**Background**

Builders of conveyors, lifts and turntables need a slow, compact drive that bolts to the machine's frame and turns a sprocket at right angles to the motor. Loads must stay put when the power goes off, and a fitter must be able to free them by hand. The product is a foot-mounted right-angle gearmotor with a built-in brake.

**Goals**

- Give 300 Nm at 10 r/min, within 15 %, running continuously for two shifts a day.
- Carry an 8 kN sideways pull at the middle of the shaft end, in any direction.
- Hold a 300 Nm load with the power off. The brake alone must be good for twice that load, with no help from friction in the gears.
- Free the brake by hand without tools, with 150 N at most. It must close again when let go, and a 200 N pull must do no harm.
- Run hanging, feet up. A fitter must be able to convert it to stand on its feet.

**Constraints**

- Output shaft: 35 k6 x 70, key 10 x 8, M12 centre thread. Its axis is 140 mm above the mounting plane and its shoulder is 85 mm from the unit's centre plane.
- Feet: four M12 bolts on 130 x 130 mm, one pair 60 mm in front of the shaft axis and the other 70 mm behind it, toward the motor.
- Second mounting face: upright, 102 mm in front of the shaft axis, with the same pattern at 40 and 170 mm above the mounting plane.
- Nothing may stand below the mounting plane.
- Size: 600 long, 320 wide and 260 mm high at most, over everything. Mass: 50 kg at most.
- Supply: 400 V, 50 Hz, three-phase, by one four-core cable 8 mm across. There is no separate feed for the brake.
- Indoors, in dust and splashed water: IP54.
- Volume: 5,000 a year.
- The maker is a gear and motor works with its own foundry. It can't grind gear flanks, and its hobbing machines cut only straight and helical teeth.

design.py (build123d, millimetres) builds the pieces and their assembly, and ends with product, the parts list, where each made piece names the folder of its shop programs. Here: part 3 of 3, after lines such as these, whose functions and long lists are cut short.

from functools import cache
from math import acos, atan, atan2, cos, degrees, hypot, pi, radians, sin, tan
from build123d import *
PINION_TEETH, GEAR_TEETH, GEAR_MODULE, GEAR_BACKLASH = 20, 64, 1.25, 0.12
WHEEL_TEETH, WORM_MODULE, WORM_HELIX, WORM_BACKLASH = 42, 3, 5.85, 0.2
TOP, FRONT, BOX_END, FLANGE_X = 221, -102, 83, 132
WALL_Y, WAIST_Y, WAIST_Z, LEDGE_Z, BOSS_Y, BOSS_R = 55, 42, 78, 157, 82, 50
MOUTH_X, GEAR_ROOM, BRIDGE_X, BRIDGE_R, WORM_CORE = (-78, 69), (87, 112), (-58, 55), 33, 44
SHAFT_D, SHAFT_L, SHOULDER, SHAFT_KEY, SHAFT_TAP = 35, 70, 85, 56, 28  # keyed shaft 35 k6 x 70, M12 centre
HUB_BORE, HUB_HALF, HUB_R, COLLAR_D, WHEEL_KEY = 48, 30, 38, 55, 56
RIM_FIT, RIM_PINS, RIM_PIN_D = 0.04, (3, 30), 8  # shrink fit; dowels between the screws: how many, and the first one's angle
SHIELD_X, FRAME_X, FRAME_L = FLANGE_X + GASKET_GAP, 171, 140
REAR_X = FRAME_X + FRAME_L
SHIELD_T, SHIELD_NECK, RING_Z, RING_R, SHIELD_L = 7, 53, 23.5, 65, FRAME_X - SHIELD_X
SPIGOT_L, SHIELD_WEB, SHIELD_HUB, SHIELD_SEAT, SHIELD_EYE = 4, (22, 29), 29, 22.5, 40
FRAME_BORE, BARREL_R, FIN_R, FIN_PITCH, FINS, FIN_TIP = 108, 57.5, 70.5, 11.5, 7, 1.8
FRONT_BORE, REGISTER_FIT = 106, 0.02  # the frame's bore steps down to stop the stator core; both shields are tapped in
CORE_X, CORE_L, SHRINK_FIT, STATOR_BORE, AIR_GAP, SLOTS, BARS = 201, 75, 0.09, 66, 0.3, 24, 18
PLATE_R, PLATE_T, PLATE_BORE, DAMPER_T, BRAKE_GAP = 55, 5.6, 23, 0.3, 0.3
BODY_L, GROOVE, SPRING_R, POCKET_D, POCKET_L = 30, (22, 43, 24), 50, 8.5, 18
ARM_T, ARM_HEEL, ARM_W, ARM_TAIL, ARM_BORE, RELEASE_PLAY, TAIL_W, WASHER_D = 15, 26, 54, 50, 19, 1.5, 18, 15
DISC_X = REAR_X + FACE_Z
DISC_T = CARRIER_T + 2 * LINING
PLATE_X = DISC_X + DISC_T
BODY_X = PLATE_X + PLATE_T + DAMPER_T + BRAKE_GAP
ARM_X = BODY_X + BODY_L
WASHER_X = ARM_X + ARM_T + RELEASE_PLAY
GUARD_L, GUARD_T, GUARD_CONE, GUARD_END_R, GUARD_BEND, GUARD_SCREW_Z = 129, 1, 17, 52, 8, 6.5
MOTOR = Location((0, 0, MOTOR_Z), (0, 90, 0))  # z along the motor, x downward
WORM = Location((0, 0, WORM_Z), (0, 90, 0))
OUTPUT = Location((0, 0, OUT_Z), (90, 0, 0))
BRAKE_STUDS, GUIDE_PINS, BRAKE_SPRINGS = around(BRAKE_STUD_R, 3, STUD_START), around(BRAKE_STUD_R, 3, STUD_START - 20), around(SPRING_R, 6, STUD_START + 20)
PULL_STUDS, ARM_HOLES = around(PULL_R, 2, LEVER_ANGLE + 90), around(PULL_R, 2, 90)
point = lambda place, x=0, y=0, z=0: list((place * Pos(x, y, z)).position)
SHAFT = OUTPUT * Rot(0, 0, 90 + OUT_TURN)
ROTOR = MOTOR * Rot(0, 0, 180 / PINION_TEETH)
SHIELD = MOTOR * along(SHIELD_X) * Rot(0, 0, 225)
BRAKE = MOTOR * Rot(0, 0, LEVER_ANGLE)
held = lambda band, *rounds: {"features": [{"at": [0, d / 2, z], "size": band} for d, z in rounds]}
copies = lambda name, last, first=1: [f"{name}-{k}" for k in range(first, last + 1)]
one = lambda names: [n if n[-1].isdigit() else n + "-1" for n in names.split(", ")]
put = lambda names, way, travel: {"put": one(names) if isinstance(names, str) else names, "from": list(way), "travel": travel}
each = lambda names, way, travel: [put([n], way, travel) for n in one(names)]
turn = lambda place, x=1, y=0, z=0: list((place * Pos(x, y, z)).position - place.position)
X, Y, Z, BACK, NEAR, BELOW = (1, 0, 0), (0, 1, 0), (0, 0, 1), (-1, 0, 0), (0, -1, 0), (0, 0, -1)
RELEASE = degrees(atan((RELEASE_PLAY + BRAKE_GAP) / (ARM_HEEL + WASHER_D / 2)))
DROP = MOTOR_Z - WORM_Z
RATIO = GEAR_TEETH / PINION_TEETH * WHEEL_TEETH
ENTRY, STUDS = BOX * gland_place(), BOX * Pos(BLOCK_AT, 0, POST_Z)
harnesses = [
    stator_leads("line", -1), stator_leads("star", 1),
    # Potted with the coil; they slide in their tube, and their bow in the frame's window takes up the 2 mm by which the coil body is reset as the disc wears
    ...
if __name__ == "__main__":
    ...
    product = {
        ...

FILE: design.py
        "bodies": {
            "frame": [],
            "rotor": one("Rotor shaft, Rotor core, Cage, Pinion, Pinion key, End circlip-1, End circlip-2, Front bearing inner, Rear bearing inner, Bearing circlip, "
                         "Hub key, Brake hub, Hub circlip, Brake disc, Brake lining-1, Brake lining-2, Fan"),  # the disc floats on its hub by the air gap
            "worm": one("Worm shaft, Worm bearing inner-1, Worm bearing inner-2, Gear key, Helical gear, Gear circlip"),
            "output": one("Output shaft, Output key, Wheel key, Wheel hub, Worm wheel, Spacer") + copies("Rim screw", 6) + copies("Rim dowel", 3) + copies("Output bearing inner", 2),
            "plate": one("Pressure plate, Damping plate") + copies("Release stud", 2) + copies("Release washer", 2) + copies("Lock nut", 5, 4),
            "arm": one("Release arm, Hand lever"),
        },
        "joins": [
            *[one(pair) + ["press"] for pair in (
                "Output bearing inner-1, Output shaft", "Output bearing inner-2, Output shaft", "Wheel hub, Output shaft", "Output key, Output shaft", "Wheel key, Output shaft",
                "Worm bearing inner-1, Worm shaft", "Worm bearing inner-2, Worm shaft", "Worm wheel, Wheel hub", "Gear key, Worm shaft",
                "Output seal, Housing", "Output cap, Housing", "Worm cap, Housing", "Motor seal, Flange shield", "Stator core, Frame", "Stator pin, Frame", "Rotor core, Rotor shaft",
                "Front bearing inner, Rotor shaft", "Rear bearing inner, Rotor shaft", "Pinion, Rotor shaft", "Pinion key, Rotor shaft", "Hub key, Rotor shaft",
                "Brake hub, Rotor shaft", "Fan, Rotor shaft", "Brake seal, Coil body", "Sealing band, Coil body", "Lead sleeve, Brake shield")],
            *[[pin, seat, "press"] for name, seats in (("Rim dowel", "Wheel hub, Worm wheel"), ("Guide pin", "Brake shield")) for pin in copies(name, 3) for seat in one(seats)],
            ["Grommet-1", "Terminal box-1", "snap"],
            *[one(pair) + ["glue"] for pair in ("Winding, Stator core", "Brake lining-1, Brake disc", "Brake lining-2, Brake disc", "Potting, Coil body", "Brake coil, Potting", "Coil washer, Potting")],
            ["Cage-1", "Rotor core-1", "overmould"],
        ],
        "joints": [
            {"name": "release", "type": "hinge", "on": "frame", "moves": "arm", "at": point(BRAKE, -ARM_HEEL, 0, ARM_X), "axis": turn(BRAKE, 0, -1), "range": [0, RELEASE]},
            {"name": "brake", "type": "slide", "on": "frame", "moves": "plate", "at": point(MOTOR, z=PLATE_X), "axis": X, "range": [0, BRAKE_GAP]},
            {"name": "motor", "type": "hinge", "on": "frame", "moves": "rotor", "at": point(MOTOR, z=CORE_X), "axis": X, "after": {"release": RELEASE}},
            {"name": "worm", "type": "hinge", "on": "frame", "moves": "worm", "at": point(WORM), "axis": X},
            {"name": "output", "type": "hinge", "on": "frame", "moves": "output", "at": point(OUTPUT), "axis": Y},
        ],
        "stops": [{"joint": "brake", "at": 0, "between": one("Pressure plate, Brake lining-2")}, {"joint": "brake", "at": BRAKE_GAP, "between": one("Damping plate, Coil body")}],
        "couples": [
            {"follows": "worm", "drive": "motor", "ratio": -PINION_TEETH / GEAR_TEETH, "between": one("Helical gear, Pinion")},
            {"follows": "output", "drive": "worm", "ratio": 1 / WHEEL_TEETH, "between": one("Worm wheel, Worm shaft")},
        ],
        "followers": [{"joint": "brake", "between": one("Release washer-1, Release arm"), "toward": -1}],
        "springs": [
            *[{"copy": f"Brake spring-{k}", "from": ["plate", point(MOTOR, x, y, BODY_X - BRAKE_GAP)], "to": ["frame", point(MOTOR, x, y, BODY_X + POCKET_L)]} for k, (x, y) in enumerate(BRAKE_SPRINGS, 1)],
            *[{"copy": f"Counter spring-{k}", "from": ["frame", point(MOTOR, x, y, DISC_X)], "to": ["frame", point(MOTOR, x, y, BODY_X)]} for k, (x, y) in enumerate(BRAKE_STUDS, 1)],
            *[{"copy": f"Return spring-{k}", "from": ["arm", point(MOTOR, x, y, WASHER_X - DISC_T)], "to": ["plate", point(MOTOR, x, y, WASHER_X)]} for k, (x, y) in enumerate(PULL_STUDS, 1)],
        ],
        "order": [
            {"put": one("Housing")},
            {"put": one("Helical gear"), "path": [[0, 0, DROP], [60, 0, 0]]},
            {"group": "worm", "steps": [{"put": one("Worm shaft")}, put("Worm bearing inner-1, Worm bearing outer-1", BACK, 30), put("Worm bearing inner-2, Worm bearing outer-2", X, 60),
                                        put("Gear key", BELOW, 10)]},
            put(["@worm"], BACK, 220),
            {"put": one("Gear circlip"), "path": [[3.5, 0, 0], [0, 0, DROP], [40, 0, 0]]},
            *each("Worm shim, Worm circlip, Worm cap", BACK, 40),
            {"group": "wheel", "steps": [{"put": one("Wheel hub")}, put("Worm wheel", Y, 50), put(copies("Rim screw", 6), NEAR, 50), put(copies("Rim dowel", 3), NEAR, 50)]},
            {"put": ["@wheel"], "path": [[0, 0, 30], [sum(MOUTH_X) / 2, 0, 0], [0, 0, 130]]},
            {"group": "shaft", "steps": [{"put": one("Output shaft")}, put("Output bearing inner-1, Output bearing outer-1", NEAR, 120), put("Wheel key", turn(SHAFT), 20)]},
            put(["@shaft"], NEAR, 160),
            put("Spacer", Y, 60), put("Output bearing inner-2, Output bearing outer-2", Y, 50),
            *each("Output shim-2, Output circlip-2, Output cap", Y, 30), *each("Output shim-1, Output circlip-1, Output seal", NEAR, 100),
            put("Output key", turn(SHAFT), 20),
            *each("Cover gasket, Cover", Z, 20), put(copies("Cover screw", 8) + copies("Oil plug", 2), Z, 30), put("Oil plug-3, Breather", NEAR, 40), put("Oil plug-5", Y, 40),
            {"group": "case", "steps": [{"put": one("Frame")}, put("Stator pin", BELOW, 30), put(copies("Lever clip", 2), Y, 20), put(copies("Clip screw", 2), Y, 30)]},
            {"group": "stator", "steps": [{"put": one("Stator core")}, {"put": one("Winding"), "in_place": "wound"}, put(["@case"], BACK, 150)]},
            {"group": "rotor", "steps": [{"put": one("Rotor core")}, put("Cage", X, 100), put("Rotor shaft", X, 250),  # the cage is cast in place
                                         put("Rear bearing inner, Rear bearing outer", X, 130)]},
            {"group": "disc", "steps": [{"put": one("Brake disc")}, put("Brake lining-1", BACK, 10), put("Brake lining-2", X, 10)]},
            {"group": "magnet", "steps": [{"put": one("Coil body")}, *each("Coil washer, Brake coil", BACK, 30), {"put": one("Potting"), "in_place": "poured"}, put("Brake seal", X, 20)]},
            {"group": "motor", "steps": [  # both registers of the frame get sealing compound
                {"put": one("Flange shield")}, put("Front bearing inner, Front bearing outer", BACK, 40), put("Shield circlip", BACK, 30), put(["@rotor"], X, 100),
                *each("Bearing circlip, Motor seal", BACK, 70), put("Hub key", turn(ROTOR), 10), put(["@stator"], X, 270), *each("Wave washer, Brake shield", X, 130), put(copies("Tie bolt", 4), X, 280),
                *each("Lead sleeve, Brake hub, Hub circlip", X, 110), put(copies("Brake stud", 3) + copies("Guide pin", 3), X, 110), put(["@disc"], X, 110),
                put(copies("Counter spring", 3), X, 110), put("Pressure plate", X, 100), put(copies("Release stud", 2), X, 100), put("Damping plate", X, 100),
                put(copies("Brake spring", 6), X, 100), put(["@magnet"], X, 100), put(copies("Lock nut", 3), X, 60), *each("Sealing band, Release arm", X, 110),
                put(copies("Return spring", 2), X, 60), put(copies("Release washer", 2), X, 60), put(copies("Lock nut", 5, 4), X, 60),
                *each("Fan, End circlip-2, Fan guard", X, 140), *[put([f"Guard screw-{k + 1}"], turn(MOTOR * Rot(0, 0, 45 + 90 * k)), 20) for k in range(4)],
                put("Hand lever", turn(BRAKE), 50), put("Pinion key", turn(ROTOR), 10), *each("Pinion, End circlip-1", BACK, 30), put("Oil plug-4", turn(SHIELD), 30),
                *each("Lock washer-3, Earth screw-3, Box gasket, Terminal box, Grommet", BELOW, 40), put(copies("Box screw", 4), BELOW, 60),
                put("Terminal block, Rectifier", BELOW, 50), put(copies("Box screw", 6, 5) + copies("Board screw", 2), BELOW, 50), put("Cable gland", turn(ENTRY, *Z), 20),
                put(copies("Lock washer", 2), BELOW, 50), put(copies("Earth screw", 2), BELOW, 50),
                *each("Lid gasket, Terminal lid", BELOW, 20), put(copies("Box screw", 10, 7), BELOW, 20)]},
            put(copies("Flange stud", 4), X, 30), put("Flange gasket", X, 30), put(["@motor"], X, 70),  # the rotor turns as its pinion enters the gear
            *[{"put": [f"Flange nut-{k + 1}"], "path": [[9.3, 0, 0], turn(MOTOR * Rot(0, 0, 90 * k), 30)]} for k in range(4)],
        ],
        "show": [{"move": {"release": RELEASE}, "seconds": 0.7}, {"move": {"motor": 180 * RATIO}, "seconds": 4.6, "steady": True}, {"move": {"release": 0}, "seconds": 0.7}],
        "harnesses": harnesses,
        "fills": [{"in": "Housing-1", "of": "mineral oil", "litres": 2}],
        "stands": False,
        "mounted": ["Housing-1"],
        "tolerances": {
            "Frame": held("H7", (FRONT_BORE, SPIGOT_L / 2), (FRAME_BORE, FRAME_L - SPIGOT_L / 2)), "Flange shield": held("js6", (FRONT_BORE + REGISTER_FIT, SHIELD_L + SPIGOT_L / 2)),
            "Brake shield": held("js6", (FRAME_BORE + REGISTER_FIT, -SPIGOT_L / 2)), "Worm wheel": held("H7", (2 * HUB_R, 0)), "Wheel hub": held("js6", (2 * HUB_R + RIM_FIT, 0)),
            "together": [["Worm wheel", "Wheel hub"]],  # the dowel holes are reamed through both once the rim is on
        },
        "spec": {
            "size": [REAR_X + GUARD_L - FRONT, SHOULDER + SHAFT_L + BOSS_Y, None], "grams": 37500, "volts": 400, "watts": 550, "rpm": 1360, "ip": 54,  # the size with the lever in its clips
            "mates": [["Output shaft-1", "keyed shaft 35", point(OUTPUT, z=SHOULDER + SHAFT_L / 2), NEAR], ["Output shaft-1", "M12"], ["Housing-1", "holes 130"], ["Output shaft-1", "shaft seat 6209"], ["Housing-1", "housing seat 6209"],
                      ["Rotor shaft-1", "shaft seat 6203"], ["Brake shield-1", "housing seat 6203"]],
            "work": [{"drive": "motor", "by": "motor", "out": "output", "travel": 360 / RATIO, "newtons": 370000, "rated": 3900},  # torques in N mm
                     {"drive": "release", "by": "hand", "out": "brake", "travel": BRAKE_GAP}],
            "loads": [{"joint": "output", "newton_metres": 370}, {"joint": "release", "newtons": 200},
                      {"on": "Output shaft-1", "newtons": 8000, "way": BELOW, "at": point(OUTPUT, z=SHOULDER + SHAFT_L / 2)}],
        },
    }
